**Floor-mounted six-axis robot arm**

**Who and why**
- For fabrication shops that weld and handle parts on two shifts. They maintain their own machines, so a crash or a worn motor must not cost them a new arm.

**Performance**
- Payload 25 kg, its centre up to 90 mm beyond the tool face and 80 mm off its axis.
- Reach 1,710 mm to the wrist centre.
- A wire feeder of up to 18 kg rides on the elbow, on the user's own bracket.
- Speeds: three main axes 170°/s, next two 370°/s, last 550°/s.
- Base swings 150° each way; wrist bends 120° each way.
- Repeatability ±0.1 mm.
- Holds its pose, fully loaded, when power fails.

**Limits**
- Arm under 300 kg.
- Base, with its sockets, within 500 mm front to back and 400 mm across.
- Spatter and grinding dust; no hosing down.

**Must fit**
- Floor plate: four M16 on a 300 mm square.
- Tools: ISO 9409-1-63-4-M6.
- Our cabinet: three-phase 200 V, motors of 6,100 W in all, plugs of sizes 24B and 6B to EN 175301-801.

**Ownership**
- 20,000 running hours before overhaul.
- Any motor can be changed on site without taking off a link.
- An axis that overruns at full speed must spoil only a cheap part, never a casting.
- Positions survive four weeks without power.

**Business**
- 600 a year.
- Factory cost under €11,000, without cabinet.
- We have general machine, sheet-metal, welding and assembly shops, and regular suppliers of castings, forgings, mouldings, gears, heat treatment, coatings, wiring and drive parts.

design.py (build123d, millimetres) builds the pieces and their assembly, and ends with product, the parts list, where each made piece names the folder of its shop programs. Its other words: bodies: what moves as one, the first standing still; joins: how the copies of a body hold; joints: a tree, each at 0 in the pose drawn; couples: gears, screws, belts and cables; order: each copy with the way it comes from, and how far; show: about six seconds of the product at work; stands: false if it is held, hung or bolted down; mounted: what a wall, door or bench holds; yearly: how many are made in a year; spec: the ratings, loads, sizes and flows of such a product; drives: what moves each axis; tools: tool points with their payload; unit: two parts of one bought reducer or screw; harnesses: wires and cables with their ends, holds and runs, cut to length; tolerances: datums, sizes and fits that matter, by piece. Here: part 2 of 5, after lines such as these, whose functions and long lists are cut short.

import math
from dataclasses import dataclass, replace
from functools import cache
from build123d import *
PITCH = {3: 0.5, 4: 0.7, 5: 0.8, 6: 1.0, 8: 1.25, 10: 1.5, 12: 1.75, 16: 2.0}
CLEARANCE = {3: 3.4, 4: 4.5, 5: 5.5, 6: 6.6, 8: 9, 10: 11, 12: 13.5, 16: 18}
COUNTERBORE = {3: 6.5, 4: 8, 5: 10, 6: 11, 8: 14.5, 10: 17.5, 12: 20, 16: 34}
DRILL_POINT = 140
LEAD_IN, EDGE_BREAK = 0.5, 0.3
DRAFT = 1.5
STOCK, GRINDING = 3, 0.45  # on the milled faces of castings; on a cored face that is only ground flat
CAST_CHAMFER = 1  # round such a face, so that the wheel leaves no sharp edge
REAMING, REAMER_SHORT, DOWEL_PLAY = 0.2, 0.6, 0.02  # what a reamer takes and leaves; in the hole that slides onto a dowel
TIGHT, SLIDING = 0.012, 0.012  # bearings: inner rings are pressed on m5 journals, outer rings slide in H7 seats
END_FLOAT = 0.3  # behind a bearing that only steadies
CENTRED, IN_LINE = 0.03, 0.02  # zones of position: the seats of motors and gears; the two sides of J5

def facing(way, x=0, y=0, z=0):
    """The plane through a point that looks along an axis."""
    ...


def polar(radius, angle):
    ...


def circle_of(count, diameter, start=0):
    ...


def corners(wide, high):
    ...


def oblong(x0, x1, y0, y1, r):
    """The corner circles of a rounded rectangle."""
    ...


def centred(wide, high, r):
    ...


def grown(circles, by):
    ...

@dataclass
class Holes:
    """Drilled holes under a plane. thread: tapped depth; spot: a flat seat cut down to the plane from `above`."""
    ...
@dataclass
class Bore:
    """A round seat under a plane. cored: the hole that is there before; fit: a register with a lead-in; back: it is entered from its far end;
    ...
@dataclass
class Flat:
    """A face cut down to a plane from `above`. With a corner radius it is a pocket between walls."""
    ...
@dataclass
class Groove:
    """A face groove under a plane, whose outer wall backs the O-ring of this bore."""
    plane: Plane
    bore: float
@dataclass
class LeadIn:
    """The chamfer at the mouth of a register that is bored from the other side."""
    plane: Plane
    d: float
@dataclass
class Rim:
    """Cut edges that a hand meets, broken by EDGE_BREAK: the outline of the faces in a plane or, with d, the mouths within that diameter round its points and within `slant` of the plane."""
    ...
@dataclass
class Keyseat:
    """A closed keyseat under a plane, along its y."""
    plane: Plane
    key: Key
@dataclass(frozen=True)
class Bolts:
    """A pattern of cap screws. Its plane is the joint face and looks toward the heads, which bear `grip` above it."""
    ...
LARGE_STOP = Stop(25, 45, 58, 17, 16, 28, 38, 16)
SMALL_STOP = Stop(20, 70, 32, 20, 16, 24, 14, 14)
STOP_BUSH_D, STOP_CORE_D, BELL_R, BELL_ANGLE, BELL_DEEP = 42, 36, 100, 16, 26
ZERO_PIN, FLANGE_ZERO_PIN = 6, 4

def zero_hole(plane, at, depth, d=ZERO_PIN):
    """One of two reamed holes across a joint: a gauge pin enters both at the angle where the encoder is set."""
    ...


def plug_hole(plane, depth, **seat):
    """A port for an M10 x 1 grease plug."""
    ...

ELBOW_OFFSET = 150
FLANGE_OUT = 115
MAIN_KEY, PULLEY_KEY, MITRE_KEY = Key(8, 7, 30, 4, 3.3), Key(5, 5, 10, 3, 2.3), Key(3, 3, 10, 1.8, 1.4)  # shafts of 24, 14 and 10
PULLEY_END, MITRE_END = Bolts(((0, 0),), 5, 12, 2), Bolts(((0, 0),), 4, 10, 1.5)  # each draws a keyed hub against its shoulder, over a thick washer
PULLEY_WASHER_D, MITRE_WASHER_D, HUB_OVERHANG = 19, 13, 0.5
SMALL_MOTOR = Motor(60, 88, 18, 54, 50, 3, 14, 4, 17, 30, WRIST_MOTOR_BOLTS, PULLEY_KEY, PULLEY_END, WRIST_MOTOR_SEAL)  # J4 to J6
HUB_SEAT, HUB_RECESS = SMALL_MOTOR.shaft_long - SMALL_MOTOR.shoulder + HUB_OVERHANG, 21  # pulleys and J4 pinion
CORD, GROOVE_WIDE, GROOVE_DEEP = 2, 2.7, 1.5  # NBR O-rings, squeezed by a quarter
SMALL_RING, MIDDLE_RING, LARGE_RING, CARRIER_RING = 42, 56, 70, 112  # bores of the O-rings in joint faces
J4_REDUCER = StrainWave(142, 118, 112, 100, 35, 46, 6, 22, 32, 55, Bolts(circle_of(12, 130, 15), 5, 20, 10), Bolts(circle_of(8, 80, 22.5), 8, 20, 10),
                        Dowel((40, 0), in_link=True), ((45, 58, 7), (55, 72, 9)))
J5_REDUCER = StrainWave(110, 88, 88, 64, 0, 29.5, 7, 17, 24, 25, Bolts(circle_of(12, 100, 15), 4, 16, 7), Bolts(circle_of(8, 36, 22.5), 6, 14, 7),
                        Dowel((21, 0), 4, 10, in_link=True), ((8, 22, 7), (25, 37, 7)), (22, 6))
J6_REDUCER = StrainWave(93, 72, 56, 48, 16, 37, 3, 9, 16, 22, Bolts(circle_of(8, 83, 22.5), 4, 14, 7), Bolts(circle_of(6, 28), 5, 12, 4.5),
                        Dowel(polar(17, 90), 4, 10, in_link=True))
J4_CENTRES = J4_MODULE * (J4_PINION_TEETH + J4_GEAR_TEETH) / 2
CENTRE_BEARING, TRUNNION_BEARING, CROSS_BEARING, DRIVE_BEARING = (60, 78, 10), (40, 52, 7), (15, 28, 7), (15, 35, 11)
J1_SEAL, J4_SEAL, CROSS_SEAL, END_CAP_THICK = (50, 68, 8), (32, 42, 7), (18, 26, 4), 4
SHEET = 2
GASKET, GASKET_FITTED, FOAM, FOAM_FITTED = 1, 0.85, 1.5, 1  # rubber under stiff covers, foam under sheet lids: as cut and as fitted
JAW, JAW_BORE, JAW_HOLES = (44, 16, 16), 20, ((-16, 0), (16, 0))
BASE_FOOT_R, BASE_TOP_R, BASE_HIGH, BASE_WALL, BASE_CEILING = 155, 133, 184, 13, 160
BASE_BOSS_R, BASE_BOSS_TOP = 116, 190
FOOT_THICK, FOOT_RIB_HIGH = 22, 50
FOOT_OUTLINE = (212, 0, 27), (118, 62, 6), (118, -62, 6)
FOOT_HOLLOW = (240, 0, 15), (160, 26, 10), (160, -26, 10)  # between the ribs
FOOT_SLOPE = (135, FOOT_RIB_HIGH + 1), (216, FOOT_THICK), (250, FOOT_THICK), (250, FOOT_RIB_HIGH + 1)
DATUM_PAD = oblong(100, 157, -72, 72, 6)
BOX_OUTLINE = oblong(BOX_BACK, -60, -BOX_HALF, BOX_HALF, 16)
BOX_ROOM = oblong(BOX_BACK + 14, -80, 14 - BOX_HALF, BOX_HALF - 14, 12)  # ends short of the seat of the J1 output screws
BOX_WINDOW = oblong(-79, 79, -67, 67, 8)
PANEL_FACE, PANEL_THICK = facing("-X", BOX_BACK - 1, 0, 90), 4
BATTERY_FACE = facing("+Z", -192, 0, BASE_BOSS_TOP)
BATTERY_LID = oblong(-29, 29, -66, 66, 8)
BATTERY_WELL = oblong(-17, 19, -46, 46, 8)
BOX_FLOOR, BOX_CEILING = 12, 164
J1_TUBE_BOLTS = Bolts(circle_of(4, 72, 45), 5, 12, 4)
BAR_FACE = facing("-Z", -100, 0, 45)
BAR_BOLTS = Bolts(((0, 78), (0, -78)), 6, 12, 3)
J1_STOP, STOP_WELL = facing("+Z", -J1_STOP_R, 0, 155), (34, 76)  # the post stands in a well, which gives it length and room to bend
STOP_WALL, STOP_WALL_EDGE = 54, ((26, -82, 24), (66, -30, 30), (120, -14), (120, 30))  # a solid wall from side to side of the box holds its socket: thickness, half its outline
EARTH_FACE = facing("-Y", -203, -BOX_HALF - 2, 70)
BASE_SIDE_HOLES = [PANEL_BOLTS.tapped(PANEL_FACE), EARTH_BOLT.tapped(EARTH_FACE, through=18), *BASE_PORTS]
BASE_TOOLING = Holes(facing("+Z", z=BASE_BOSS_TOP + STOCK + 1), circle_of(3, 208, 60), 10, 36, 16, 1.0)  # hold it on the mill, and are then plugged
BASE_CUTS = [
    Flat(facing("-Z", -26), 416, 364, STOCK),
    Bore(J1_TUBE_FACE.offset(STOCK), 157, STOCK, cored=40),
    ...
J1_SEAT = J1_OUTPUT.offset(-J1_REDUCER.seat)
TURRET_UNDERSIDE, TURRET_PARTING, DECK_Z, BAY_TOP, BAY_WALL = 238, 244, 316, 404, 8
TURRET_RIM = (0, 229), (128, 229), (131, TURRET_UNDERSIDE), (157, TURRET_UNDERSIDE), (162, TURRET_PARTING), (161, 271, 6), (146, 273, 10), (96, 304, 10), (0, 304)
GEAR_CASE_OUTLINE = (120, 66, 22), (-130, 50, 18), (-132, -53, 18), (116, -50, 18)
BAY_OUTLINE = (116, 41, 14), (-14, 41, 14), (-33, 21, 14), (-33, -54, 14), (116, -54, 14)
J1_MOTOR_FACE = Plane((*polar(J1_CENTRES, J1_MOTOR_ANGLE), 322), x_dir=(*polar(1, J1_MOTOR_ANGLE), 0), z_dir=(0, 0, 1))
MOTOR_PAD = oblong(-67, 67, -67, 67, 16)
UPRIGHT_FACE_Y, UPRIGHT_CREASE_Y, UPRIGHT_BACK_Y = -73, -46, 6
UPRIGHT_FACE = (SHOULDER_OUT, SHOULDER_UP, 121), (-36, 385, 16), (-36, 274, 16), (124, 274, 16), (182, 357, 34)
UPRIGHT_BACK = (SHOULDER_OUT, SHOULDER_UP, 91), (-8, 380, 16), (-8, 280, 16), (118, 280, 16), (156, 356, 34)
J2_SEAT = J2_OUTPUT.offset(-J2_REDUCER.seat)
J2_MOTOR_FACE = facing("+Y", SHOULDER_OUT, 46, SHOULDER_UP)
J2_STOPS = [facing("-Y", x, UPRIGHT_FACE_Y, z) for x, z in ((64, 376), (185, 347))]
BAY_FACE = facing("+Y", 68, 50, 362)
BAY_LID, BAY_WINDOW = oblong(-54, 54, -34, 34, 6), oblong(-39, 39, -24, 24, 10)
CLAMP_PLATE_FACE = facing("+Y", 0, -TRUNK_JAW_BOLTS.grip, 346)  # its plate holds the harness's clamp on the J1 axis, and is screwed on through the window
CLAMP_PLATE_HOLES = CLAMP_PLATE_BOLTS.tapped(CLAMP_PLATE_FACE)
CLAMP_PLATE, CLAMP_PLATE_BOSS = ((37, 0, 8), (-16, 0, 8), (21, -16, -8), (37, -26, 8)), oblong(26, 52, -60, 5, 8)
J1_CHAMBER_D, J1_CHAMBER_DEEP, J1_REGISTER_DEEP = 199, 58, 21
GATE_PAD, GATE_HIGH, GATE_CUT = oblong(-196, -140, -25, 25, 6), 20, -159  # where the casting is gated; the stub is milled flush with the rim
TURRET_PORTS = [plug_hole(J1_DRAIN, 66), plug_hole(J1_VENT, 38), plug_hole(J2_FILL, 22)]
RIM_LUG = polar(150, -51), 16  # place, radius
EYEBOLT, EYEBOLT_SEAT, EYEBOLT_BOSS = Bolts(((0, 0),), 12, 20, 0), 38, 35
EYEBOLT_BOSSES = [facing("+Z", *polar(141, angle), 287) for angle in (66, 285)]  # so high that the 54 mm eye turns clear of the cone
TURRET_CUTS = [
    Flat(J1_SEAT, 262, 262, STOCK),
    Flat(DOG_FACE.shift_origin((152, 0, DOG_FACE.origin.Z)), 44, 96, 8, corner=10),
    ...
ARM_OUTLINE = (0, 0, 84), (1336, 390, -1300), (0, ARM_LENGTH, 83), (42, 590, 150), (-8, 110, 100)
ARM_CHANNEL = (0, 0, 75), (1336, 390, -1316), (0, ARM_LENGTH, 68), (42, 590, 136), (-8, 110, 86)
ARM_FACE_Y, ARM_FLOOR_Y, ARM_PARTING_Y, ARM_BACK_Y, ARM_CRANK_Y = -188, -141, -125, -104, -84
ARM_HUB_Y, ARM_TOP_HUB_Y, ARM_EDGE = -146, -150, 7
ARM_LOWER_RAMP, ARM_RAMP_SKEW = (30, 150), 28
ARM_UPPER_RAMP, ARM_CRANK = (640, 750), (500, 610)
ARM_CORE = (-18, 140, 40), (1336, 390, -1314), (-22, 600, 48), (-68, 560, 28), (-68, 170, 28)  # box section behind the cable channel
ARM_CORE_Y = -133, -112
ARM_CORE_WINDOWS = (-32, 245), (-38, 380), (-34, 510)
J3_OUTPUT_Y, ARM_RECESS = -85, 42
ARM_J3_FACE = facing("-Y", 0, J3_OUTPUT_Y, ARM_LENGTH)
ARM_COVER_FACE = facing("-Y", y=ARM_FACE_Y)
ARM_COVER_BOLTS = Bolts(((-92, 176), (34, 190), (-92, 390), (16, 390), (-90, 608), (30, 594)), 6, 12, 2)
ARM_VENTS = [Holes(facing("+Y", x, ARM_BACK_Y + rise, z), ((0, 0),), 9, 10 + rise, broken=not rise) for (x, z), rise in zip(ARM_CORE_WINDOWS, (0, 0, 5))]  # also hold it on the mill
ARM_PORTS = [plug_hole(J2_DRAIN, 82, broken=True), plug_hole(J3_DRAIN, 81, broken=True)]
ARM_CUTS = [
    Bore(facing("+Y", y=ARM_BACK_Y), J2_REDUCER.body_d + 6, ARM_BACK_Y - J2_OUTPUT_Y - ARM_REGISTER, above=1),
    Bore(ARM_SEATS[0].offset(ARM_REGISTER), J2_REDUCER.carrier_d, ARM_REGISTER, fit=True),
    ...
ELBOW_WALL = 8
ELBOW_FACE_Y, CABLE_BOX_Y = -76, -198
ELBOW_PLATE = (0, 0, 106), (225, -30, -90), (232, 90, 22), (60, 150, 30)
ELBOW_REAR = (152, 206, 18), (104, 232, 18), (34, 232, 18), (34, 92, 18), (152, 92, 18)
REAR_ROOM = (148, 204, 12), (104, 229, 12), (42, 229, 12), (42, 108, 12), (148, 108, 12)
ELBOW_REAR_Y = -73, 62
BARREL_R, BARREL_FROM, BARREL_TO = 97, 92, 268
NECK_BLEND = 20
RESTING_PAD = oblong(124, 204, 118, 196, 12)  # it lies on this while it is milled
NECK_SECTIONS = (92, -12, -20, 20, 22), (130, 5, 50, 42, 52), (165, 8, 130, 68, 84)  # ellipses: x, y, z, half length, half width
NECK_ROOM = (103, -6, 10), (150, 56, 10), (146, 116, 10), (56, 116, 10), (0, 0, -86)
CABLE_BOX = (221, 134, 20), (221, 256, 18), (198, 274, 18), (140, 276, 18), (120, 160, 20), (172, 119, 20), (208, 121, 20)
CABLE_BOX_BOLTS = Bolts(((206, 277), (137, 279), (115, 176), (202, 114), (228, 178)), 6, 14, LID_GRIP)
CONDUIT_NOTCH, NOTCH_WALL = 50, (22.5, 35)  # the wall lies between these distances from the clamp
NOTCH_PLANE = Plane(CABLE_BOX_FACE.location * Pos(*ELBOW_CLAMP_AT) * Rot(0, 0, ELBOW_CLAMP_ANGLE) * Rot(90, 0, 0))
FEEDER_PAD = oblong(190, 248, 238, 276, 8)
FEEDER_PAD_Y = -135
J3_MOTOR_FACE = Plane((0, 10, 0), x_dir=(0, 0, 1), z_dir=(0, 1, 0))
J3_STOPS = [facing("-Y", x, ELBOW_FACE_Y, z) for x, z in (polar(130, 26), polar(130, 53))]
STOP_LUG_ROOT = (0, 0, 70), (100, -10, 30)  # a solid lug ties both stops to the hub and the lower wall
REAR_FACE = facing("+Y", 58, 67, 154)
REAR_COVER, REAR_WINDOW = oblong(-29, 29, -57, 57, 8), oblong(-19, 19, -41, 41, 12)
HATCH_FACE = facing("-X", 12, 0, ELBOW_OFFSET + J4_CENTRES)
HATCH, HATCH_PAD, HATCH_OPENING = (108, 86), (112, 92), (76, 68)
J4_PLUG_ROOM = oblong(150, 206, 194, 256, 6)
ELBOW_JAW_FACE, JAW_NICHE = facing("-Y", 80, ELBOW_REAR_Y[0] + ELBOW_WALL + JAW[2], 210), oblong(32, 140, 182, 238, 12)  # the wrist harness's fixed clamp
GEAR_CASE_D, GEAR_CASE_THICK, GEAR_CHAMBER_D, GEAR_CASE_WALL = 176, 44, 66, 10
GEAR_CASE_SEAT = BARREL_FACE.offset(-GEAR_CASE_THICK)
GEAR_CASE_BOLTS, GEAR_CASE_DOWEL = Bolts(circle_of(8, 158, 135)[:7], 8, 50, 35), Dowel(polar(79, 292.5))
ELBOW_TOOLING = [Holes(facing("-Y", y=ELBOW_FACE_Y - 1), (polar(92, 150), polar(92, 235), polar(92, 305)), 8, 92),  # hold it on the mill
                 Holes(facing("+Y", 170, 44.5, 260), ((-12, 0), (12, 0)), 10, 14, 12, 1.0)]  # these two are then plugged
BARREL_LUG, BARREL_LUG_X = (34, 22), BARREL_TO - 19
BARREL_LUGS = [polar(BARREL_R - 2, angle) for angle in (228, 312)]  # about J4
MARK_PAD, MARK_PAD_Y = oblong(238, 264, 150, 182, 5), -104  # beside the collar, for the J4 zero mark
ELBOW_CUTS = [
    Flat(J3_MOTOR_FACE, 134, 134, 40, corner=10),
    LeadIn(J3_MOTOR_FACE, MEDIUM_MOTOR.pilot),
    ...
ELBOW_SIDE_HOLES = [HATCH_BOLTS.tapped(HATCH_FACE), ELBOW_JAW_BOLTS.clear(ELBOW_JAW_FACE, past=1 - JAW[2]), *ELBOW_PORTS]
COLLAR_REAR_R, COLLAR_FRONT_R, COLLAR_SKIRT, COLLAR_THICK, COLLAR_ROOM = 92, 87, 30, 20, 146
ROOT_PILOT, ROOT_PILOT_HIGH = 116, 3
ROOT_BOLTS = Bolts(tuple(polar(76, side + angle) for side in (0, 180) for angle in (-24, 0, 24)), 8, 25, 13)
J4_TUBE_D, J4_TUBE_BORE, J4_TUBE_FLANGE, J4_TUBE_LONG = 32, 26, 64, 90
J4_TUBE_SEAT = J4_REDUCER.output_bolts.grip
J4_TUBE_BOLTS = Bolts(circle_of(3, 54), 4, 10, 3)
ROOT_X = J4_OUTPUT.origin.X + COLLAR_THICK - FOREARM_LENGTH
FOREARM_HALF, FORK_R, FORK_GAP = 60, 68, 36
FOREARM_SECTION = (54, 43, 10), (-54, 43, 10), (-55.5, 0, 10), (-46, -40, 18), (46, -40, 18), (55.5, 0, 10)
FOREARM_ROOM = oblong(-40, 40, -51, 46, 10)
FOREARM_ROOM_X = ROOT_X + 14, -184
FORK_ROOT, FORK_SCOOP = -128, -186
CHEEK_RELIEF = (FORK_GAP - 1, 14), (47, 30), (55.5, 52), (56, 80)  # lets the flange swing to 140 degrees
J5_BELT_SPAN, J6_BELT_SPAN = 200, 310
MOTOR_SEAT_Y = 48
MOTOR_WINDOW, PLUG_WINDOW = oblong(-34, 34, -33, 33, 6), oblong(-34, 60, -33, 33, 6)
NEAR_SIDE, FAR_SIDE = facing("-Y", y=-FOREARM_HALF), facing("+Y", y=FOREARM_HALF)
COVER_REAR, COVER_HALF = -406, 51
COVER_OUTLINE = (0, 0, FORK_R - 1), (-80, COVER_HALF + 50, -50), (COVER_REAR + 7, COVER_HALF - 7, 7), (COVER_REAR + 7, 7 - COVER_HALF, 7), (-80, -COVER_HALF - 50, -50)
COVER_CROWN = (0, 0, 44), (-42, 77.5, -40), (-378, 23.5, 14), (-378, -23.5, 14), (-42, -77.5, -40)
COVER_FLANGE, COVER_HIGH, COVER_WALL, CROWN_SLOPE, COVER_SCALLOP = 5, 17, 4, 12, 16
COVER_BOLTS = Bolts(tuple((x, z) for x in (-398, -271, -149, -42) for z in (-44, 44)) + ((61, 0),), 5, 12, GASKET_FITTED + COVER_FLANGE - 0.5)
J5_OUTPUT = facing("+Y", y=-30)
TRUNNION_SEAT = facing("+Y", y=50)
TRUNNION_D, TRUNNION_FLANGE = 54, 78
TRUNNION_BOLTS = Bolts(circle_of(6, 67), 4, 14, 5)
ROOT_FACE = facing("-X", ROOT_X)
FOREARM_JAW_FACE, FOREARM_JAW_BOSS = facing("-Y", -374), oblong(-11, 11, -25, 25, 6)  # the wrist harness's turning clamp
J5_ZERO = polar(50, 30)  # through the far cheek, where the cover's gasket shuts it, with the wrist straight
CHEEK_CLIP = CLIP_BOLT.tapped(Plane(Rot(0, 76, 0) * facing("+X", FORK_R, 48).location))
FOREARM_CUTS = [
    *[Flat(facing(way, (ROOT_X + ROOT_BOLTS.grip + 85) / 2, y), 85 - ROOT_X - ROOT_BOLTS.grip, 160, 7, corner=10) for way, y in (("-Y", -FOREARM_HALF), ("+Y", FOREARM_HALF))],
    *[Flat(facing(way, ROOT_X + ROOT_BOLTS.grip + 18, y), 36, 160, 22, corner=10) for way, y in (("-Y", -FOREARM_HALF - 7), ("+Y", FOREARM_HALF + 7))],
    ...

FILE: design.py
FOREARM_RIMS = [*[Rim(face) for face in (ROOT_FACE, NEAR_SIDE, FAR_SIDE)],
                *[Rim(facing(way, ROOT_X + ROOT_BOLTS.grip, side * COLLAR_FRONT_R), 2 * FORK_R, slant=COLLAR_FRONT_R - FOREARM_HALF + 1) for way, side in (("-Y", -1), ("+Y", 1))]]

# ---------------------------------------------------------------- wrist: x along J6

WRIST_HUB_R, WRIST_HALF, WRIST_NOSE_R, WRIST_NECK_R = 60, 34, 47, 24
J6_OUTPUT = facing("+X", 99)
J6_SEAT = J6_OUTPUT.offset(-J6_REDUCER.flange_to)
WRIST_SEAT = facing("-Y", y=J5_OUTPUT.origin.Y)
WRIST_ROOM = 48
DRIVE_BEARINGS_X, CROSS_BEARINGS_Y, TRUNNION_BEARING_Y = (29, 50.8), (26.5, 45), 26
MITRE_MODULE, MITRE_TEETH, MITRE_BORE, MITRE_TOE, MITRE_BACK, MITRE_HUB = 1.5, 20, 10, 11, 26, 22
MITRE_SHIM = 0.5  # chosen from the measured seats, to set the backlash
PULLEY_TEETH, BELT_PITCH, BELT_WIDE, BELT_THICK, PULLEY_HUB, PULLEY_LONG = 24, 5, 9, 1.7, 8, 20  # HTD 5M
PULLEY_R = PULLEY_TEETH * BELT_PITCH / (2 * math.pi) - 0.57
PULLEY_Y = MOTOR_SEAT_Y + SMALL_MOTOR.shoulder
PULLEY_MIDDLE = (PULLEY_HUB + PULLEY_LONG) / 2
J5_PULLEY_PILOT, J5_PULLEY_BOLTS = 10, Bolts(circle_of(4, 18), 3, 12, 6)
J6_HUB_X, SHAFT_COLLAR = (63, 78), 19
WRIST_PORT = plug_hole(facing("+Z", z=WRIST_HUB_R), 38)  # grease for the mitre gears
J6_ZERO = 42.5, 0  # through the tool flange and the reducer's, with the tool's pin hole up
WRIST_CUTS = [
    Bore(facing("-Y", y=-WRIST_HALF - STOCK), 2 * FORK_R + 5, STOCK, above=11),
    Bore(facing("-Y", y=-WRIST_HALF), J5_REDUCER.output_d + 1, WRIST_HALF + J5_OUTPUT.origin.Y),
    Bore(WRIST_SEAT, J5_REDUCER.spigot[0], J5_REDUCER.output_bolts.grip + 1, fit=True, in_line=True),
    Holes(WRIST_SEAT, J5_REDUCER.output_bolts.points, CLEARANCE[6], 9),
    Groove(WRIST_SEAT, MIDDLE_RING),
    *J5_REDUCER.dowel.stepped(J5_OUTPUT, J5_REDUCER.output_bolts.grip),
    zero_hole(facing("+Y", y=WRIST_HALF), J5_ZERO, 12),
    Bore(facing("+Y", y=WRIST_HALF + STOCK), 2 * FORK_R + 5, STOCK, cored=36, above=11),
    Bore(facing("+Y", y=WRIST_HALF), TRUNNION_BEARING[1] + SLIDING, WRIST_HALF - TRUNNION_BEARING_Y + END_FLOAT, cored=36, fit=True, position=IN_LINE),
    Bore(facing("+Y", y=TRUNNION_BEARING_Y), WRIST_ROOM, TRUNNION_BEARING_Y - J5_OUTPUT.origin.Y - J5_REDUCER.output_bolts.grip),
    Flat(J6_SEAT, 100, 100, 5),
    Bore(J6_SEAT, J6_REDUCER.pilot_d, J6_REDUCER.long - J6_REDUCER.flange_to, fit=True),
    Bore(J6_OUTPUT.offset(-J6_REDUCER.long), DRIVE_BEARING[1] + SLIDING, J6_OUTPUT.origin.X - J6_REDUCER.long - DRIVE_BEARINGS_X[0], fit=True),
    Bore(facing("+X", DRIVE_BEARINGS_X[0]), 33, 14),
    J6_REDUCER.case_bolts.tapped(J6_SEAT),
    Groove(J6_SEAT, LARGE_RING),
    zero_hole(J6_SEAT, J6_ZERO, 7, FLANGE_ZERO_PIN),
]

# Tool flange to ISO 9409-1-63-4-M6, on the J6 output
FLANGE_THICK = FLANGE_OUT - J6_OUTPUT.origin.X
FLANGE_DISC, FLANGE_BOSS, FLANGE_RECESS, FLANGE_STEP, FLANGE_CIRCLE = 106, 80, 40, 6, 63
FLANGE_CUTS = [
    J6_REDUCER.output_bolts.clear(Plane.XY, sunk=FLANGE_THICK - FLANGE_STEP - J6_REDUCER.output_bolts.grip),
    Holes(Plane.XY.offset(FLANGE_THICK), circle_of(4, FLANGE_CIRCLE, 45), 6, 13, 11, PITCH[6]),
    Holes(Plane.XY.offset(FLANGE_THICK), (polar(FLANGE_CIRCLE / 2, 90),), 6, 7 + REAMER_SHORT, reamed=True),
    *J6_REDUCER.dowel.stepped(Plane.XY, FLANGE_THICK - FLANGE_STEP),
    zero_hole(Plane.XY.offset(FLANGE_THICK - FLANGE_STEP), J6_ZERO, 15, FLANGE_ZERO_PIN),
]

# ---------------------------------------------------------------- connector plate and board


@dataclass(frozen=True)
class Socket:
    """A heavy-duty bulkhead housing to EN 175301-801, and where it stands on the plate."""
    cutout: tuple
    bolts: Bolts
    at: tuple


# One stands above the other, so the levers at their ends swing free.
POWER_INLET = Socket((108, 35), Bolts(corners(130, 32), 4, 8, 4), (0, 45))  # size 24B
SIGNAL_INLET = Socket((48, 35), Bolts(corners(70, 32), 4, 8, 4), (10, -46))  # size 6B
SOCKETS = POWER_INLET, SIGNAL_INLET
PANEL = oblong(-93, 93, -82, 82, 7)
BOARD, BOARD_THICK, BOARD_AT, STANDOFF_HIGH, STANDOFF_D = (140, 52), 1.6, (0, 0), 10, 4.2
BOARD_CORNER, BOARD_BOLTS = 3, Bolts(corners(130, 42) + ((0, 21), (0, -21)), 3, 6, BOARD_THICK)
INLET_NETS = ["+5V", "GND"] * 2 + [f"SD{axis}_{pole}" for axis in range(1, 7) for pole in "AB"] + ["FG"] * 2  # FG: the screens, earthed to the plate by the standoffs
PANEL_EARTH = Bolts(((-62, -48),), 4, 6, 1.5)  # on a spot that is left bare, as are the seats of the plate's screws
BATTERY = 26, 76, 22
BATTERY_BOLTS = Bolts(((0, 32), (0, -32)), 4, 10, SHEET)


def encoder_nets(axis):
    return f"E5V{axis}", "GND", f"SD{axis}_A", f"SD{axis}_B", "VBAT", "GND", "FG"


# ================================================================ sketches and features


def tangents(circles):
    """The straight runs of an outline that goes anticlockwise round circles (x, y, r); a negative radius is a hollow."""
    runs = []
    for (x0, y0, r0), (x1, y1, r1) in zip(circles, circles[1:] + circles[:1]):
        angle = math.atan2(y1 - y0, x1 - x0) - math.acos((r0 - r1) / math.hypot(x1 - x0, y1 - y0))
        nx, ny = math.cos(angle), math.sin(angle)
        runs.append(((x0 + r0 * nx, y0 + r0 * ny), (x1 + r1 * nx, y1 + r1 * ny), angle))
    return runs


def outline(circles, plane=Plane.XY):
    """A sketch of straight runs and arcs round circles."""
    runs = tangents(circles)
    with BuildSketch(plane) as sketch:
        with BuildLine():
            for (x, y, r), (_, arrive, before), (leave, end, after) in zip(circles, runs[-1:] + runs, runs):
                middle = before + ((after - before) % math.tau if r > 0 else -((before - after) % math.tau)) / 2
                ThreePointArc(arrive, (x + r * math.cos(middle), y + r * math.sin(middle)), leave)
                Line(leave, end)
        make_face()
    return sketch.sketch


def profile(points, plane=Plane.XY):
    """A sketch through corners (u, v) or (u, v, fillet radius)."""
    if sum(a[0] * b[1] - a[1] * b[0] for a, b in zip(points, [*points[1:], points[0]])) < 0:
        points = points[::-1]
    with BuildSketch(plane) as sketch:
        Polygon(*[p[:2] for p in points], align=None)
        for u, v, radius in (p for p in points if len(p) == 3):
            fillet(sketch.vertices().sort_by_distance((u, v, 0))[0], radius)
    return sketch.sketch


def turned(points, plane=Plane.XY, mode=Mode.ADD):
    """Revolves corners (radius, height) about a plane's normal."""
    revolve(profile(points, Plane(plane.origin, plane.x_dir, -plane.y_dir)), Axis(plane.origin, plane.z_dir), mode=mode)


def ring(outside, inside, low, high, plane=Plane.XY, mode=Mode.ADD):
    turned([(inside / 2, low), (outside / 2, low), (outside / 2, high), (inside / 2, high)], plane, mode)


def pad(circles, plane, up, edge=0, down=0, lower_edge=0, draft=DRAFT):
    """A cast pad: an outline drawn with draft to one or both sides of a plane, its ends rounded."""
    with BuildPart() as part:
        for amount, radius, way in ((up, edge, plane.z_dir), (down, lower_edge, -plane.z_dir)):
            if amount:
                face = outline(circles, plane).face()
                extrude(face if face.normal_at().dot(way) > 0 else -face, amount, taper=draft)
                if radius:
                    fillet(part.faces().sort_by(Axis(plane.origin, way))[-1].edges(), radius)
    return part.part


def blend(builder, radius):
    """Fillets the seam that the last feature made."""
    fillet(builder.edges(Select.NEW), radius)


def draft_off(plane, half):
    """Cuts away what lies beyond a plane, leaving stock with draft to both sides of the parting at z = 0."""
    ridge = [(1.5, -half), (1.5 + 0.035 * half, 0), (1.5, half), (30, half), (30, -half)]
    extrude(profile(ridge, Plane(plane.origin, plane.z_dir, plane.z_dir.cross(Vector(0, 0, 1)))), half, both=True, mode=Mode.SUBTRACT)


def point_length(drill):
    return 0 if drill > 25 else drill / 2 / math.tan(math.radians(DRILL_POINT / 2))


def cutter(cut):
    """What one machined feature takes away, about its own origin."""
    with BuildPart() as tool:
        if isinstance(cut, Flat):
            with BuildSketch():
                RectangleRounded(cut.wide, cut.high, cut.corner) if cut.corner else Rectangle(cut.wide, cut.high)
            extrude(amount=cut.above + (0 if cut.corner else 1))
        elif isinstance(cut, Groove):
            ring(cut.bore + 2 * CORD, cut.bore + 2 * (CORD - GROOVE_WIDE), -GROOVE_DEEP, 0.1)
        elif isinstance(cut, LeadIn):
            turned([(0, -2 * LEAD_IN), (cut.d / 2 - LEAD_IN, -2 * LEAD_IN), (cut.d / 2 + 2 * LEAD_IN, LEAD_IN), (0, LEAD_IN)])
        elif isinstance(cut, Keyseat):
            with BuildSketch():
                SlotOverall(cut.key.long, cut.key.wide, rotation=90)
            extrude(amount=cut.key.in_shaft, both=True)
        elif isinstance(cut, Bore):
            r, top = cut.d / 2, cut.above + 0.1
            mouth = [(r, -LEAD_IN), (r + LEAD_IN + top, top)] if cut.fit and not cut.back else [(r, top)]
            turned([(0, -cut.depth), (r, -cut.depth), *mouth, (0, top)])
        else:
            if cut.depth:
                turned([(0, -cut.depth - point_length(cut.drill)), (cut.drill / 2, -cut.depth), (cut.drill / 2, 0), (0, 0)])
            if cut.thread:
                ring(cut.d, 0, -cut.thread, 0)
            if cut.reamed:
                ring(cut.d, 0, REAMER_SHORT - cut.depth, 0)
            if cut.spot:
                ring(cut.spot, 0, 0, cut.above + 1)
    return tool.part


def machine(*cuts):
    """Cuts faces, seats and holes into the part that is being built."""
    tools = []
    for cut in cuts:
        tool = cutter(cut).solid()
        tools += [tool.moved(cut.plane.location * Pos(x, y)) for x, y in getattr(cut, "points", ((0, 0),))]
    if tools:
        add(tools, mode=Mode.SUBTRACT)


# ================================================================ castings: outer body, cored room, machining


def chamfered(block, ground_face):
    """A cast pad, chamfered round the face that is to be ground."""
    with BuildPart() as cast:
        add(block)
        chamfer(cast.faces().sort_by(Axis(ground_face.origin, ground_face.z_dir))[-1].edges(), CAST_CHAMFER)
    return cast.part


@cache
def base_body():
    floor = Plane.XY.offset(-STOCK)
    with BuildPart() as foot:
        add(pad(FOOT_OUTLINE, floor, FOOT_RIB_HIGH + STOCK))
        extrude(profile(FOOT_SLOPE, Plane.XZ), 80, both=True, mode=Mode.SUBTRACT)
        add(pad(grown(FOOT_HOLLOW, 5), facing("-Z", z=FOOT_RIB_HIGH + 2), FOOT_RIB_HIGH + 2.5 - FOOT_THICK, draft=10), mode=Mode.SUBTRACT)
    with BuildPart() as body:
        turned([(0, -STOCK), (BASE_FOOT_R, -STOCK), (BASE_TOP_R, BASE_HIGH), (0, BASE_HIGH)])
        add(pad(BOX_OUTLINE, floor, BASE_HIGH + STOCK))
        fillet([e for e in body.edges(Select.NEW) if e.bounding_box().size.Z > BASE_HIGH / 2], 25)
        fillet(body.faces().sort_by(Axis.Z)[-1].edges(), 6)
        turned([(0, BASE_CEILING), (BASE_BOSS_R + 2, BASE_CEILING), (BASE_BOSS_R, BASE_BOSS_TOP + STOCK), (0, BASE_BOSS_TOP + STOCK)])
        with PolarLocations(0, 4, 45):
            add(foot.part)
        add(chamfered(extrude(outline(PANEL, PANEL_FACE.offset(GRINDING)), -14 - GRINDING, mode=Mode.PRIVATE), PANEL_FACE))
        add(pad(DATUM_PAD, floor, FOOT_THICK + STOCK - 2, 3))
        add(pad(grown(BATTERY_LID, 1), BATTERY_FACE.offset(-16), 16 + STOCK))
        turned([(0, -8), (13, -8), (11, 0), (0, 0)], EARTH_FACE)
    return body.part


@cache
def base_room():
    """Open to the floor, the connector plate and the battery lid"""
    with BuildPart() as wall:
        edge = [*STOP_WALL_EDGE, *[(-y, *rest) for y, *rest in reversed(STOP_WALL_EDGE)]]
        extrude(profile(edge, facing("+X", *J1_STOP.origin)), STOP_WALL / 2, both=True)
        fillet(wall.faces().filter_by(Axis.X).edges(), 8)
    with BuildPart() as room:
        turned([(0, -STOCK), (BASE_FOOT_R - BASE_WALL, -STOCK), (BASE_TOP_R - BASE_WALL + 2, BASE_CEILING, 12), (0, BASE_CEILING)])
        add(pad(BOX_ROOM, Plane.XY.offset(BOX_FLOOR), BOX_CEILING - BOX_FLOOR, 6))
        add(wall.part, mode=Mode.SUBTRACT)
        blend(room, 5)
        for x, y in BAR_BOLTS.points:
            extrude(outline(((x, y, 11), (x, 1.5 * y, 14)), BAR_FACE), -BASE_CEILING, mode=Mode.SUBTRACT)
        extrude(outline(BOX_WINDOW, PANEL_FACE), 24, both=True)
        add(pad(grown(BATTERY_WELL, 1), BATTERY_FACE.offset(-40), 60))
        turned([(0, BASE_CEILING - 1), (22, BASE_CEILING - 1), (20, BASE_BOSS_TOP + 24), (0, BASE_BOSS_TOP + 24)])
    return room.part


def make_base():
    with BuildPart() as base:
        add(base_body())
        add(base_room(), mode=Mode.SUBTRACT)
        machine(*BASE_CUTS, *BASE_SIDE_HOLES, BASE_TOOLING)
    return base.part


@cache
def turret_body():
    parting = Plane.XY.offset(TURRET_PARTING)
    with BuildPart() as upright:
        add(pad(UPRIGHT_FACE, facing("-Y", y=UPRIGHT_CREASE_Y), UPRIGHT_CREASE_Y - UPRIGHT_FACE_Y, 3))
        loft([outline(UPRIGHT_FACE, facing("-Y", y=UPRIGHT_CREASE_Y)), outline(UPRIGHT_BACK, facing("-Y", y=UPRIGHT_BACK_Y))], ruled=True)
        turned([(0, -8), (117, -8), (116, STOCK), (0, STOCK)], J2_SEAT)
        add(pad(MOTOR_PAD, J2_MOTOR_FACE.offset(-44), 44 + STOCK))
        blend(upright, 8)
    with BuildPart() as body:
        turned(TURRET_RIM)
        add(pad(GEAR_CASE_OUTLINE, parting, DECK_Z - TURRET_PARTING, 8))
        blend(body, 5)
        rise = J1_MOTOR_FACE.origin.Z - TURRET_PARTING
        add(pad(grown(MOTOR_PAD, 1), J1_MOTOR_FACE.offset(-rise), rise + STOCK))
        add(pad(BAY_OUTLINE, Plane.XY.offset(DECK_Z - 10), BAY_TOP - DECK_Z + 10, 6))
        add(pad(GATE_PAD, parting, GATE_HIGH, draft=5))
        for seat in EYEBOLT_BOSSES:
            foot = TURRET_PARTING + 6 - seat.origin.Z
            turned([(0, foot), (EYEBOLT_BOSS / 2 + 2, foot), (EYEBOLT_BOSS / 2, STOCK), (0, STOCK)], seat)
        at, r = RIM_LUG
        turned([(0, -9), (r - 0.5, -9, 3), (r, 0), (r - 1, 35, 5), (0, 35)], facing("+Z", *at, TURRET_PARTING))
        add(upright.part)
    return body.part


@cache
def turret_room():
    """The J1 gear chamber and the cable bay above it"""
    with BuildPart() as room:
        turned([(0, 30), (97, 30), (94, STOCK - J1_CHAMBER_DEEP, 4), (19, STOCK - J1_CHAMBER_DEEP), (18, -100), (0, -100)], J1_SEAT)
        add(pad(tuple((x, min(y, 33), r - BAY_WALL) for x, y, r in BAY_OUTLINE), Plane.XY.offset(DECK_Z + 4), BAY_TOP - BAY_WALL - DECK_Z - 4, 3))
        add(pad(((0, 0, 24), (0, 30, 24)), J2_STOPS[0], 0, down=LARGE_STOP.sunk + 6, lower_edge=6), mode=Mode.SUBTRACT)  # boss for the rear stop
        add(pad(CLAMP_PLATE_BOSS, CLAMP_PLATE_FACE.offset(-50), 50, 2), mode=Mode.SUBTRACT)
        extrude(outline(BAY_WINDOW, BAY_FACE), 24, both=True)
    return room.part


@cache
def shoulder_room():
    with BuildPart() as room:
        turned([(0, 24), (92, 24), (91, -33, 4), (83, -33), (82, -47, 4), (53, -47), (52, -146), (0, -146)], J2_SEAT)
    return room.part


def make_turret():
    with BuildPart() as turret:
        add(turret_body())
        add([turret_room(), shoulder_room()], mode=Mode.SUBTRACT)
        machine(*TURRET_CUTS, *TURRET_PORTS, CLAMP_PLATE_HOLES)
    return turret.part


@cache
def arm_body():
    low, high = ARM_LOWER_RAMP
    skew = Plane.YZ.rotated((0, -ARM_RAMP_SKEW, 0))
    with BuildPart() as channel:
        add(pad(grown(ARM_CHANNEL, 1), ARM_COVER_FACE.offset(1), 0, down=ARM_FLOOR_Y - ARM_FACE_Y + 1, lower_edge=3))
        for x, z in ARM_COVER_BOLTS.points:
            add(pad(((x, z, 10), (x + math.copysign(14, x), z, 12)), facing("-Y", y=ARM_FLOOR_Y + 1), 60), mode=Mode.SUBTRACT)
        turned([(0, ARM_RECESS), (57, ARM_RECESS, 3), (60, 70), (0, 70)], ARM_J3_FACE)
    with BuildPart() as body:
        add(pad(ARM_OUTLINE, facing("-Y", y=ARM_PARTING_Y), ARM_PARTING_Y - ARM_FACE_Y, down=ARM_CRANK_Y - ARM_PARTING_Y))
        extrude(profile([(ARM_HUB_Y, -150), (ARM_HUB_Y, low, 90), (ARM_FACE_Y, high, 90), (ARM_FACE_Y, high + 30), (-220, high + 30), (-220, -150)], skew), 300, both=True, mode=Mode.SUBTRACT)
        low, high = ARM_UPPER_RAMP
        extrude(profile([(ARM_FACE_Y, low - 30), (ARM_FACE_Y, low, 90), (ARM_TOP_HUB_Y, high, 90), (ARM_TOP_HUB_Y, 900), (-220, 900), (-220, low - 30)], Plane.YZ), 200, both=True, mode=Mode.SUBTRACT)
        low, high = ARM_CRANK
        extrude(profile([(ARM_BACK_Y, -150), (ARM_BACK_Y, low, 150), (ARM_CRANK_Y, high, 150), (ARM_CRANK_Y, high + 30), (-60, high + 30), (-60, -150)], Plane.YZ), 200, both=True, mode=Mode.SUBTRACT)
        flanks = [e for f in body.faces() if abs(f.normal_at().Y) < 0.1 for e in f.edges()]
        fillet([e for f in body.faces() if abs(f.normal_at().Y) > 0.5 for e in f.edges() if e in flanks], ARM_EDGE)
        add(channel.part, mode=Mode.SUBTRACT)
        turned([(0, -6), (8, -6), (7.5, 0), (0, 0)], ARM_COVER_FACE.shift_origin(ARM_COVER_FACE.from_local_coords(ARM_COVER_BOLTS.points[1])))  # seats the cover over the ramp
        turned([(0, 5), (75, 5), (74, -5 - STOCK), (0, -5 - STOCK)], ARM_J3_FACE)
        add(pad(((58, 205, 7), (36, 228, 6), (42, 160, 6)), facing("-Y", y=ARM_PARTING_Y), 6, 3, 14, 3))  # lug on the front flank
    return body.part

@cache
def arm_room():
    with BuildPart() as room:
        add(pad(ARM_CORE, facing("-Y", y=ARM_PARTING_Y), ARM_PARTING_Y - ARM_CORE_Y[0], 5, ARM_CORE_Y[1] - ARM_PARTING_Y, 5))
        for x, z in ARM_CORE_WINDOWS:
            turned([(0, 0), (22, 0), (20, 50), (0, 50)], facing("-Y", x, ARM_PARTING_Y, z))
    return room.part


def make_lower_arm():
    with BuildPart() as arm:
        add(arm_body())
        add(arm_room(), mode=Mode.SUBTRACT)
        machine(*ARM_CUTS, *ARM_VENTS, *ARM_PORTS)
    return arm.part


def neck(wall=0):
    """The swelling on the motor side that leads the elbow's plate into the barrel."""
    sections = []
    for x, y, z, long, wide in NECK_SECTIONS:
        with BuildSketch(facing("+Z", x, y, z)) as section:
            Ellipse(wide - wall, long - wall, rotation=-90)
        sections.append(section.sketch)
    loft(sections)


def hatch_block(keep):
    """The hatch's pad lies behind its face; the core print that forms that face lies before it."""
    (x, _, z), (wide, high) = HATCH_FACE.origin, HATCH_PAD
    return pad(oblong(x - 36, x + 32, z - high / 2, z + high / 2, 6), Plane.XZ, wide / 2, 4, wide / 2, 4).split(HATCH_FACE.offset(GRINDING), keep)


@cache
def elbow_body():
    axis = Plane((0, 0, ELBOW_OFFSET), x_dir=(0, 0, 1), z_dir=(1, 0, 0))
    beyond = BARREL_TO + 62
    with BuildPart() as body:
        turned([(0, BARREL_FROM - 3), (BARREL_R, BARREL_FROM, 25), (BARREL_R, beyond), (0, beyond)], axis)
        add(pad(ELBOW_PLATE, Plane.XZ, -ELBOW_FACE_Y, 10, J3_MOTOR_FACE.origin.Y + STOCK, 10))
        blend(body, NECK_BLEND)
        add(pad(CABLE_BOX, Plane.XZ, STOCK - CABLE_BOX_Y, 0, 44, 14, draft=1))
        blend(body, 12)
        turned([(BARREL_R + 20, BARREL_TO + STOCK), (BARREL_R + 20, beyond + 1), (0, beyond + 1), (0, BARREL_TO + 2 * STOCK)], axis, Mode.SUBTRACT)
        add(pad(ELBOW_REAR, Plane.XZ, -ELBOW_REAR_Y[0], 10, ELBOW_REAR_Y[1], 10))
        neck()
        add(pad(RESTING_PAD, facing("-Y", y=BARREL_R - 20), 0, down=22, lower_edge=3))
        add(pad(grown(REAR_COVER, 1), REAR_FACE.offset(-8), 8 + STOCK))
        add(pad(FEEDER_PAD, Plane.XZ, -FEEDER_PAD_Y, 5, 8, 5, draft=1))
        add(chamfered(hatch_block(Keep.BOTTOM), HATCH_FACE))
        add(pad(MARK_PAD, facing("-Y", y=MARK_PAD_Y + 16), 16, 3))
        for y, z in BARREL_LUGS:
            add(pad(centred(*BARREL_LUG, 8), facing("+Y" if y > 0 else "-Y", BARREL_LUG_X, y / 3, ELBOW_OFFSET + z), abs(2 * y / 3) + 11, 6))
    return body.part


@cache
def elbow_room():
    """The barrel, the cable box and the rear bay are one room"""
    axis = facing("+X", z=ELBOW_OFFSET)
    with BuildPart() as box:
        add(pad(grown(CABLE_BOX, -ELBOW_WALL), Plane.XZ, 30 - CABLE_BOX_Y, 0, 36, 6, draft=1))
        extrude(outline(oblong(226, 250, 248, 300, 6), Plane.XZ.offset(30)), 82, mode=Mode.SUBTRACT)
        turned([(0, -44), (BARREL_R, -40), (BARREL_R, 40), (0, 40)], GEAR_CASE_SEAT, Mode.SUBTRACT)
        for x, z in CABLE_BOX_BOLTS.points:
            turned([(0, -40), (10, -24), (10, 40), (0, 40)], facing("-Y", x, CABLE_BOX_Y, z), Mode.SUBTRACT)
    with BuildPart() as room:
        inside, seat = BARREL_R - ELBOW_WALL, GEAR_CASE_SEAT.origin.X
        turned([(0, BARREL_FROM + ELBOW_WALL), (inside, BARREL_FROM + ELBOW_WALL, 17), (inside, seat - 40), (68, seat - 24), (68, seat + STOCK), (84, seat + STOCK), (84, BARREL_TO + 40), (0, BARREL_TO + 43)], axis)
        add(box.part)
        add(pad(REAR_ROOM, Plane.XZ, 48, 8, ELBOW_REAR_Y[1] - ELBOW_WALL, 8))
        add(pad(JAW_NICHE, Plane.XZ, -ELBOW_REAR_Y[0] - ELBOW_WALL, 3))
        add(pad(J4_PLUG_ROOM, Plane.XZ, BARREL_R + 13, 0, 30, 5, draft=1))
        (x, _, z), (wide, high) = HATCH_FACE.origin, HATCH_OPENING
        add([pad(oblong(x - 20, x + 40, z - high / 2, z + high / 2, 8), Plane.XZ, wide / 2, 6, wide / 2, 6), hatch_block(Keep.TOP)])
        neck(14)
        add(pad(NECK_ROOM, Plane.XZ.offset(6), 40, 5, 8, 5))
        extrude(outline(oblong(-33, 33, 0, J4_CENTRES + 33, 10), GEAR_CASE_SEAT.offset(STOCK + 1)), -50)
        add(pad(REAR_WINDOW, REAR_FACE.offset(-24), 54))
        lug = *[(stop.origin.X, stop.origin.Z, STOP_BUSH_D / 2 + 15) for stop in J3_STOPS], *STOP_LUG_ROOT
        add(pad(lug, facing("-Y", y=-inside), 0, down=inside + ELBOW_FACE_Y + SMALL_STOP.sunk + 10, lower_edge=6), mode=Mode.SUBTRACT)
        extrude(outline(oblong(-CONDUIT_NOTCH / 2, CONDUIT_NOTCH / 2, -CONDUIT_NOTCH, 24, 16), NOTCH_PLANE), 50)
    return room.part


@cache
def j3_room():
    with BuildPart() as room:
        turned([(0, 100), (60, 100), (62, 13, 3), (51, 13), (51.5, 0), (50, -36), (0, -36)], Plane.XZ)
    return room.part


@cache
def stop_rooms():
    with BuildPart() as room:
        turned([(0, STOCK - SMALL_STOP.sunk), (STOP_CORE_D / 2, STOCK - SMALL_STOP.sunk, 4), (STOP_CORE_D / 2, 0), (STOP_CORE_D / 2 - 1.5, 40), (0, 40)])
    return [stop.location * room.part for stop in J3_STOPS]


def make_elbow_housing():
    with BuildPart() as elbow:
        add(elbow_body())
        add([elbow_room(), j3_room()], mode=Mode.SUBTRACT)
        machine(*ELBOW_CUTS, *ELBOW_SIDE_HOLES, *ELBOW_TOOLING)
    return elbow.part


@cache
def forearm_body():
    top = FORK_R + 12
    with BuildPart() as relief:
        for side in (1, -1):
            extrude(profile([(y, side * z) for y, z in CHEEK_RELIEF] + [(-y, side * z) for y, z in CHEEK_RELIEF[::-1]], Plane.YZ), -250)
        ring(2 * FORK_R + 1, 0, -top, top, Plane.XZ, Mode.SUBTRACT)
        extrude(profile([(FORK_GAP, 0), (FORK_GAP + 2, top), (-FORK_GAP - 2, top), (-FORK_GAP, 0), (-FORK_GAP - 2, -top), (FORK_GAP + 2, -top)], Plane.YZ), 250, both=True)
        scoop = [(FORK_ROOT - 1, 30, 20), (FORK_ROOT - 14, 50, 20), (FORK_SCOOP, 59), (FORK_SCOOP, top)]
        extrude(profile([(FORK_ROOT, 0), *scoop, (top, top), (top, -top), *[(x, -z, *r) for x, z, *r in scoop[::-1]]], Plane.XZ), top, both=True, mode=Mode.INTERSECT)
    with BuildPart() as fork:
        ring(2 * FORK_R, 0, -top, top, Plane.XZ)
        for side in (NEAR_SIDE, FAR_SIDE):
            draft_off(side, top)
    with BuildPart() as body:
        flange = ROOT_BOLTS.grip
        turned([(0, -2 * STOCK), (COLLAR_FRONT_R, -2 * STOCK), (COLLAR_FRONT_R, flange + 3, 4), (40, 50), (0, 50)], facing("+X", ROOT_X))
        extrude(outline(FOREARM_SECTION, Plane.YZ), ROOT_X + 5)
        blend(body, 10)
        draft_off(ROOT_FACE, COLLAR_FRONT_R + 2)
        add(fork.part)
        add(relief.part, mode=Mode.SUBTRACT)
    return body.part


@cache
def forearm_room():
    with BuildPart() as room:
        start, end = FOREARM_ROOM_X
        extrude(outline(FOREARM_ROOM, Plane.YZ.offset(start)), end - start)
        add(pad(FOREARM_JAW_BOSS, FOREARM_JAW_FACE.offset(MOTOR_SEAT_Y), 0, down=MOTOR_SEAT_Y - JAW[2], lower_edge=2), mode=Mode.SUBTRACT)
        for span, side in ((J5_BELT_SPAN, -1), (J6_BELT_SPAN, 1)):
            for window, out in ((MOTOR_WINDOW, side), (PLUG_WINDOW, -side)):
                extrude(outline(window, Plane((-span, 0, 0), (side, 0, 0), (0, out, 0))), FOREARM_HALF + 20, dir=(0, out, 0))
    return room.part


@cache
def fork_room():
    with BuildPart() as room:
        turned([(0, 92), (40, 90), (40, 0), (23, -4), (23, -90), (0, -91)], Plane.XZ)
    return room.part


def make_forearm():
    with BuildPart() as forearm:
        add(forearm_body())
        add([forearm_room(), fork_room()], mode=Mode.SUBTRACT)
        machine(*FOREARM_CUTS, CHEEK_CLIP)
    return forearm.part


@cache
def wrist_body():
    nose, reach = J6_SEAT.origin.X, WRIST_HUB_R + 4.5
    with BuildPart() as flanks:
        for side in (1, -1):
            flank = [(side * y, z) for y, z in ((WRIST_HALF + 1.5, -70), (WRIST_HALF + 3.5, 0), (WRIST_HALF + 1.5, 70), (60, 70), (60, -70))]
            extrude(profile(flank, Plane.YZ), 70, both=True)
        extrude(profile([(reach + 3, -80), (reach, 0), (reach + 3, 80), (80, 80), (80, -80)], Plane.XZ), 70, both=True, mode=Mode.SUBTRACT)
    with BuildPart() as body:
        ring(2 * WRIST_HUB_R, 0, -50, 50, Plane.XZ.rotated((0, 180, 0)))
        turned([(0, 20), (WRIST_NECK_R, 20), (WRIST_NOSE_R, 69, 12), (WRIST_NOSE_R, nose + 5), (0, nose + 5)], Plane.YZ)
        blend(body, 4)
        draft_off(J6_SEAT, WRIST_NOSE_R + 2)
        add(flanks.part, mode=Mode.SUBTRACT)
    return body.part


@cache
def wrist_room():
    with BuildPart() as room:
        turned([(0, -20), (21, -20, 6), (21, WRIST_HALF + 46), (0, WRIST_HALF + 47)], facing("+Y"))
    return room.part


def make_wrist_housing():
    with BuildPart() as wrist:
        add(wrist_body())
        add(wrist_room(), mode=Mode.SUBTRACT)
        machine(*WRIST_CUTS, WRIST_PORT)
    return wrist.part


COVER_CUTS = [Flat(facing("-Z", (COVER_REAR + FORK_R) / 2), FORK_R - COVER_REAR + 4, 2 * FORK_R + 4, 2), COVER_BOLTS.clear_from_joint(Plane.XY),
              *[Holes(Plane.XY.offset(COVER_BOLTS.grip - GASKET_FITTED), points, CLEARANCE[COVER_BOLTS.size], 0, spot=spot, above=COVER_HIGH - COVER_FLANGE)
                for points, spot in ((COVER_BOLTS.points[2:-1], COVER_SCALLOP), (COVER_BOLTS.points[:2] + COVER_BOLTS.points[-1:], COUNTERBORE[COVER_BOLTS.size]))]]


@cache
def cover_body():
    with BuildPart() as body:
        add(pad(COVER_OUTLINE, Plane.XY.offset(-2), COVER_FLANGE + 2, 2, draft=2))
        add(pad(COVER_CROWN, Plane.XY.offset(COVER_FLANGE - 1), COVER_HIGH - COVER_FLANGE + 1, 5, draft=CROWN_SLOPE))
    return body.part


@cache
def cover_room():
    return pad(grown(COVER_CROWN, 0.8 - COVER_WALL), Plane.XY.offset(-2), COVER_HIGH - COVER_WALL + 2, 3, 15, draft=CROWN_SLOPE)


def make_forearm_cover():
    with BuildPart() as cover:
        add(cover_body())
        add(cover_room(), mode=Mode.SUBTRACT)
        machine(*COVER_CUTS)
    return cover.part


# ================================================================ turned pieces: corners are (radius, height)

FIT = 0.015  # a side, off spigots and stop posts
CENTRE_JOURNAL, TRUNNION_JOURNAL, CROSS_JOURNAL, DRIVE_JOURNAL = (size[0] + TIGHT for size in (CENTRE_BEARING, TRUNNION_BEARING, CROSS_BEARING, DRIVE_BEARING))
CROSS_SEAT = CROSS_BEARING[1] + SLIDING
C = LEAD_IN
GEAR_CASE_OUTSIDE = ((GEAR_CASE_D / 2 - 1, 0), (GEAR_CASE_D / 2 - 2 * FIT, 1), (GEAR_CASE_D / 2 - 2 * FIT, GEAR_CASE_BOLTS.grip),
                     (J4_REDUCER.flange_d / 2, GEAR_CASE_BOLTS.grip), (J4_REDUCER.flange_d / 2, GEAR_CASE_THICK))
GEAR_CASE_FLOOR = GEAR_CASE_THICK - (J4_REDUCER.long - J4_REDUCER.flange_to) - 1
GEAR_CASE_INSIDE = ((J4_SEAL[1] / 2, 0), (J4_SEAL[1] / 2, GEAR_CASE_WALL), (GEAR_CHAMBER_D / 2, GEAR_CASE_WALL), (GEAR_CHAMBER_D / 2, GEAR_CASE_FLOOR),
                    (J4_REDUCER.pilot_d / 2, GEAR_CASE_FLOOR), (J4_REDUCER.pilot_d / 2, GEAR_CASE_THICK - GROOVE_DEEP - C), (J4_REDUCER.pilot_d / 2 + C, GEAR_CASE_THICK - GROOVE_DEEP),
                    (J4_REDUCER.pilot_d / 2 + GROOVE_WIDE, GEAR_CASE_THICK - GROOVE_DEEP), (J4_REDUCER.pilot_d / 2 + GROOVE_WIDE, GEAR_CASE_THICK))
COLLAR_OUTSIDE = ((COLLAR_REAR_R - 1.5, -COLLAR_SKIRT), (COLLAR_REAR_R, 1.5 - COLLAR_SKIRT), (COLLAR_REAR_R, -16), (COLLAR_FRONT_R, 4), (COLLAR_FRONT_R, COLLAR_THICK - 1.5), (COLLAR_FRONT_R - 1.5, COLLAR_THICK),
                  (ROOT_PILOT / 2 - FIT, COLLAR_THICK), (ROOT_PILOT / 2 - FIT, COLLAR_THICK + ROOT_PILOT_HIGH - C), (ROOT_PILOT / 2 - C, COLLAR_THICK + ROOT_PILOT_HIGH))
COLLAR_INSIDE = ((COLLAR_ROOM / 2, -COLLAR_SKIRT), (COLLAR_ROOM / 2, -13), (62, -13), (62, -4), (J4_REDUCER.output_d / 2 + C, -4), (J4_REDUCER.output_d / 2, C - 4), (J4_REDUCER.output_d / 2, 0),
                 (SMALL_RING / 2 + CORD, 0), (SMALL_RING / 2 + CORD, GROOVE_DEEP), (J4_TUBE_D / 2 + 1, GROOVE_DEEP), (J4_TUBE_D / 2 + 1, J4_TUBE_SEAT - GROOVE_DEEP),
                 (SMALL_RING / 2 + CORD, J4_TUBE_SEAT - GROOVE_DEEP), (SMALL_RING / 2 + CORD, J4_TUBE_SEAT), (ROOT_PILOT / 2 - 7, J4_TUBE_SEAT), (ROOT_PILOT / 2 - 7, COLLAR_THICK + ROOT_PILOT_HIGH))
FLANGE_OUTSIDE = ((FLANGE_DISC / 2 - 1, -2.5), (FLANGE_DISC / 2, -1.5), (FLANGE_DISC / 2, FLANGE_THICK - FLANGE_STEP - 1), (FLANGE_DISC / 2 - 1, FLANGE_THICK - FLANGE_STEP),
                  (FLANGE_BOSS / 2, FLANGE_THICK - FLANGE_STEP), (FLANGE_BOSS / 2, FLANGE_THICK - C), (FLANGE_BOSS / 2 - C, FLANGE_THICK))
FLANGE_INSIDE = ((J6_REDUCER.output_d / 2 + C, -2.5), (J6_REDUCER.output_d / 2, -2), (J6_REDUCER.output_d / 2, 0), (7.5, 0), (7.5, FLANGE_THICK - FLANGE_STEP),
                 (FLANGE_RECESS / 2, FLANGE_THICK - FLANGE_STEP), (FLANGE_RECESS / 2, FLANGE_THICK - C), (FLANGE_RECESS / 2 + C, FLANGE_THICK))
TRUNNION_END = TRUNNION_SEAT.origin.Y + TRUNNION_BOLTS.grip
TRUNNION_SHOULDER = TRUNNION_BEARING_Y + TRUNNION_BEARING[2]
TRUNNION_REGISTER, TRUNNION_REGISTER_Y = TRUNNION_D - 2 * FIT, 38
TRUNNION_OUTSIDE = ((TRUNNION_JOURNAL / 2 - C, TRUNNION_BEARING_Y), (TRUNNION_JOURNAL / 2, TRUNNION_BEARING_Y + C), (TRUNNION_JOURNAL / 2, TRUNNION_SHOULDER), (21.8, TRUNNION_SHOULDER),
                    (21.8, TRUNNION_REGISTER_Y), (TRUNNION_D / 2 - C, TRUNNION_REGISTER_Y), (TRUNNION_REGISTER / 2, TRUNNION_REGISTER_Y + C), (TRUNNION_REGISTER / 2, TRUNNION_SEAT.origin.Y),
                    (TRUNNION_FLANGE / 2, TRUNNION_SEAT.origin.Y), (TRUNNION_FLANGE / 2, TRUNNION_END))
CROSS_COLLAR = CROSS_BEARINGS_Y[0] + CROSS_BEARING[2], CROSS_BEARINGS_Y[1]  # both inner rings are drawn against it
CROSS_LAND, CROSS_SEAL_Y = (CROSS_COLLAR[0], CROSS_COLLAR[1] - 0.15), 38  # between the outer rings, with end float
TRUNNION_INSIDE = ((CROSS_SEAT / 2 + C, TRUNNION_BEARING_Y), (CROSS_SEAT / 2, TRUNNION_BEARING_Y + C), (CROSS_SEAT / 2, CROSS_LAND[0]), (12, CROSS_LAND[0]), (12, CROSS_SEAL_Y), (CROSS_SEAL[1] / 2, CROSS_SEAL_Y),
                   (CROSS_SEAL[1] / 2, CROSS_LAND[1]), (CROSS_SEAT / 2, CROSS_LAND[1]), (CROSS_SEAT / 2, TRUNNION_END - C), (CROSS_SEAT / 2 + C, TRUNNION_END))
TRUNNION_CUTS = [TRUNNION_BOLTS.clear(Plane.XY.offset(TRUNNION_SEAT.origin.Y))]
HUB_FIT = 0.005  # a side, off the seats of keyed hubs
MITRE_SHAFT_END, CROSS_SHAFT_END, DRIVE_SHAFT_END = MITRE_TOE + HUB_OVERHANG, PULLEY_Y + HUB_SEAT - HUB_OVERHANG, J6_HUB_X[1] - HUB_OVERHANG
MITRE_R, PULLEY_SEAT_R = MITRE_BORE / 2 - HUB_FIT, SMALL_MOTOR.shaft / 2 - HUB_FIT
MITRE_NOSE = (MITRE_R - C, MITRE_SHAFT_END), (MITRE_R, MITRE_SHAFT_END + C)
CROSS_SHAFT = (*MITRE_NOSE, (MITRE_R, CROSS_BEARINGS_Y[0] + C), (CROSS_JOURNAL / 2 - C, CROSS_BEARINGS_Y[0] + C), (CROSS_JOURNAL / 2, CROSS_BEARINGS_Y[0] + 2 * C), (CROSS_JOURNAL / 2, CROSS_COLLAR[0]),
               (CROSS_SEAL[0] / 2, CROSS_COLLAR[0]), (CROSS_SEAL[0] / 2, CROSS_COLLAR[1] - 1.5), (CROSS_SEAL[0] / 2 - C, CROSS_COLLAR[1]), (CROSS_JOURNAL / 2, CROSS_COLLAR[1]),
               (CROSS_JOURNAL / 2, PULLEY_Y - 2 * C), (PULLEY_SEAT_R, PULLEY_Y - C), (PULLEY_SEAT_R, CROSS_SHAFT_END - C), (PULLEY_SEAT_R - C, CROSS_SHAFT_END))
DRIVE_SHAFT = (*MITRE_NOSE, (MITRE_R, MITRE_BACK + MITRE_SHIM), (DRIVE_JOURNAL / 2 - C, MITRE_BACK + MITRE_SHIM), (DRIVE_JOURNAL / 2, MITRE_BACK + MITRE_SHIM + C),
               (DRIVE_JOURNAL / 2, DRIVE_BEARINGS_X[0] + DRIVE_BEARING[2]), (SHAFT_COLLAR / 2, DRIVE_BEARINGS_X[0] + DRIVE_BEARING[2]), (SHAFT_COLLAR / 2, DRIVE_BEARINGS_X[1]), (DRIVE_JOURNAL / 2, DRIVE_BEARINGS_X[1]),
               (DRIVE_JOURNAL / 2, J6_HUB_X[0] - C), (DRIVE_JOURNAL / 2 - C, J6_HUB_X[0]), (MITRE_R, J6_HUB_X[0]), (MITRE_R, DRIVE_SHAFT_END - C), (MITRE_R - C, DRIVE_SHAFT_END))
MITRE_KEYSEAT = Keyseat(facing("+X", MITRE_BORE / 2, 0, (MITRE_TOE + MITRE_BACK) / 2), MITRE_KEY)
WAVE_KEYSEAT = Keyseat(facing("+X", MITRE_BORE / 2, 0, sum(J6_HUB_X) / 2), MITRE_KEY)
PULLEY_KEYSEAT = Keyseat(facing("+X", SMALL_MOTOR.shaft / 2, 0, (PULLEY_Y + CROSS_SHAFT_END) / 2), PULLEY_KEY)
CROSS_SHAFT_CUTS, CROSS_SHAFT_ENDS = [MITRE_KEYSEAT, PULLEY_KEYSEAT], [MITRE_END.tapped(facing("-Z", z=MITRE_SHAFT_END)), PULLEY_END.tapped(facing("+Z", z=CROSS_SHAFT_END))]
DRIVE_SHAFT_CUTS, DRIVE_SHAFT_ENDS = [MITRE_KEYSEAT, WAVE_KEYSEAT], [CROSS_SHAFT_ENDS[0], MITRE_END.tapped(facing("+Z", z=DRIVE_SHAFT_END))]
J1_TUBE_CUTS = [J1_TUBE_BOLTS.clear(Plane.XY)]
J4_TUBE_CUTS = [J4_TUBE_BOLTS.clear(Plane.XY)]


def tube_sides(d, bore, flange, long, bolts):
    """A flanged cable tube that hangs below its joint face, with a short spigot under the flange."""
    outside = (d / 2 - 1, -long), (d / 2, 2 - long), (d / 2, -7), (d / 2 + 1 - 2 * FIT, -6), (d / 2 + 1 - 2 * FIT, 0), (flange / 2, 0), (flange / 2, bolts.grip)
    return outside, ((bore / 2 + 1, -long), (bore / 2, 1 - long), (bore / 2, bolts.grip - 2), (bore / 2 + 2, bolts.grip))


def post_side(stop):
    """From the socket's floor upward; z = 0 is its mouth. A taper spreads the bend."""
    shank, neck = stop.shank / 2 - FIT, stop.neck / 2
    return (shank - 1, -stop.sunk), (shank, 1 - stop.sunk), (shank, 0), (stop.waist / 2 - FIT, stop.band_from), (neck, stop.band_from), (neck, stop.free - 1), (neck - 1, stop.free)


def tip_r(module, teeth):
    return module * (teeth + 2) / 2
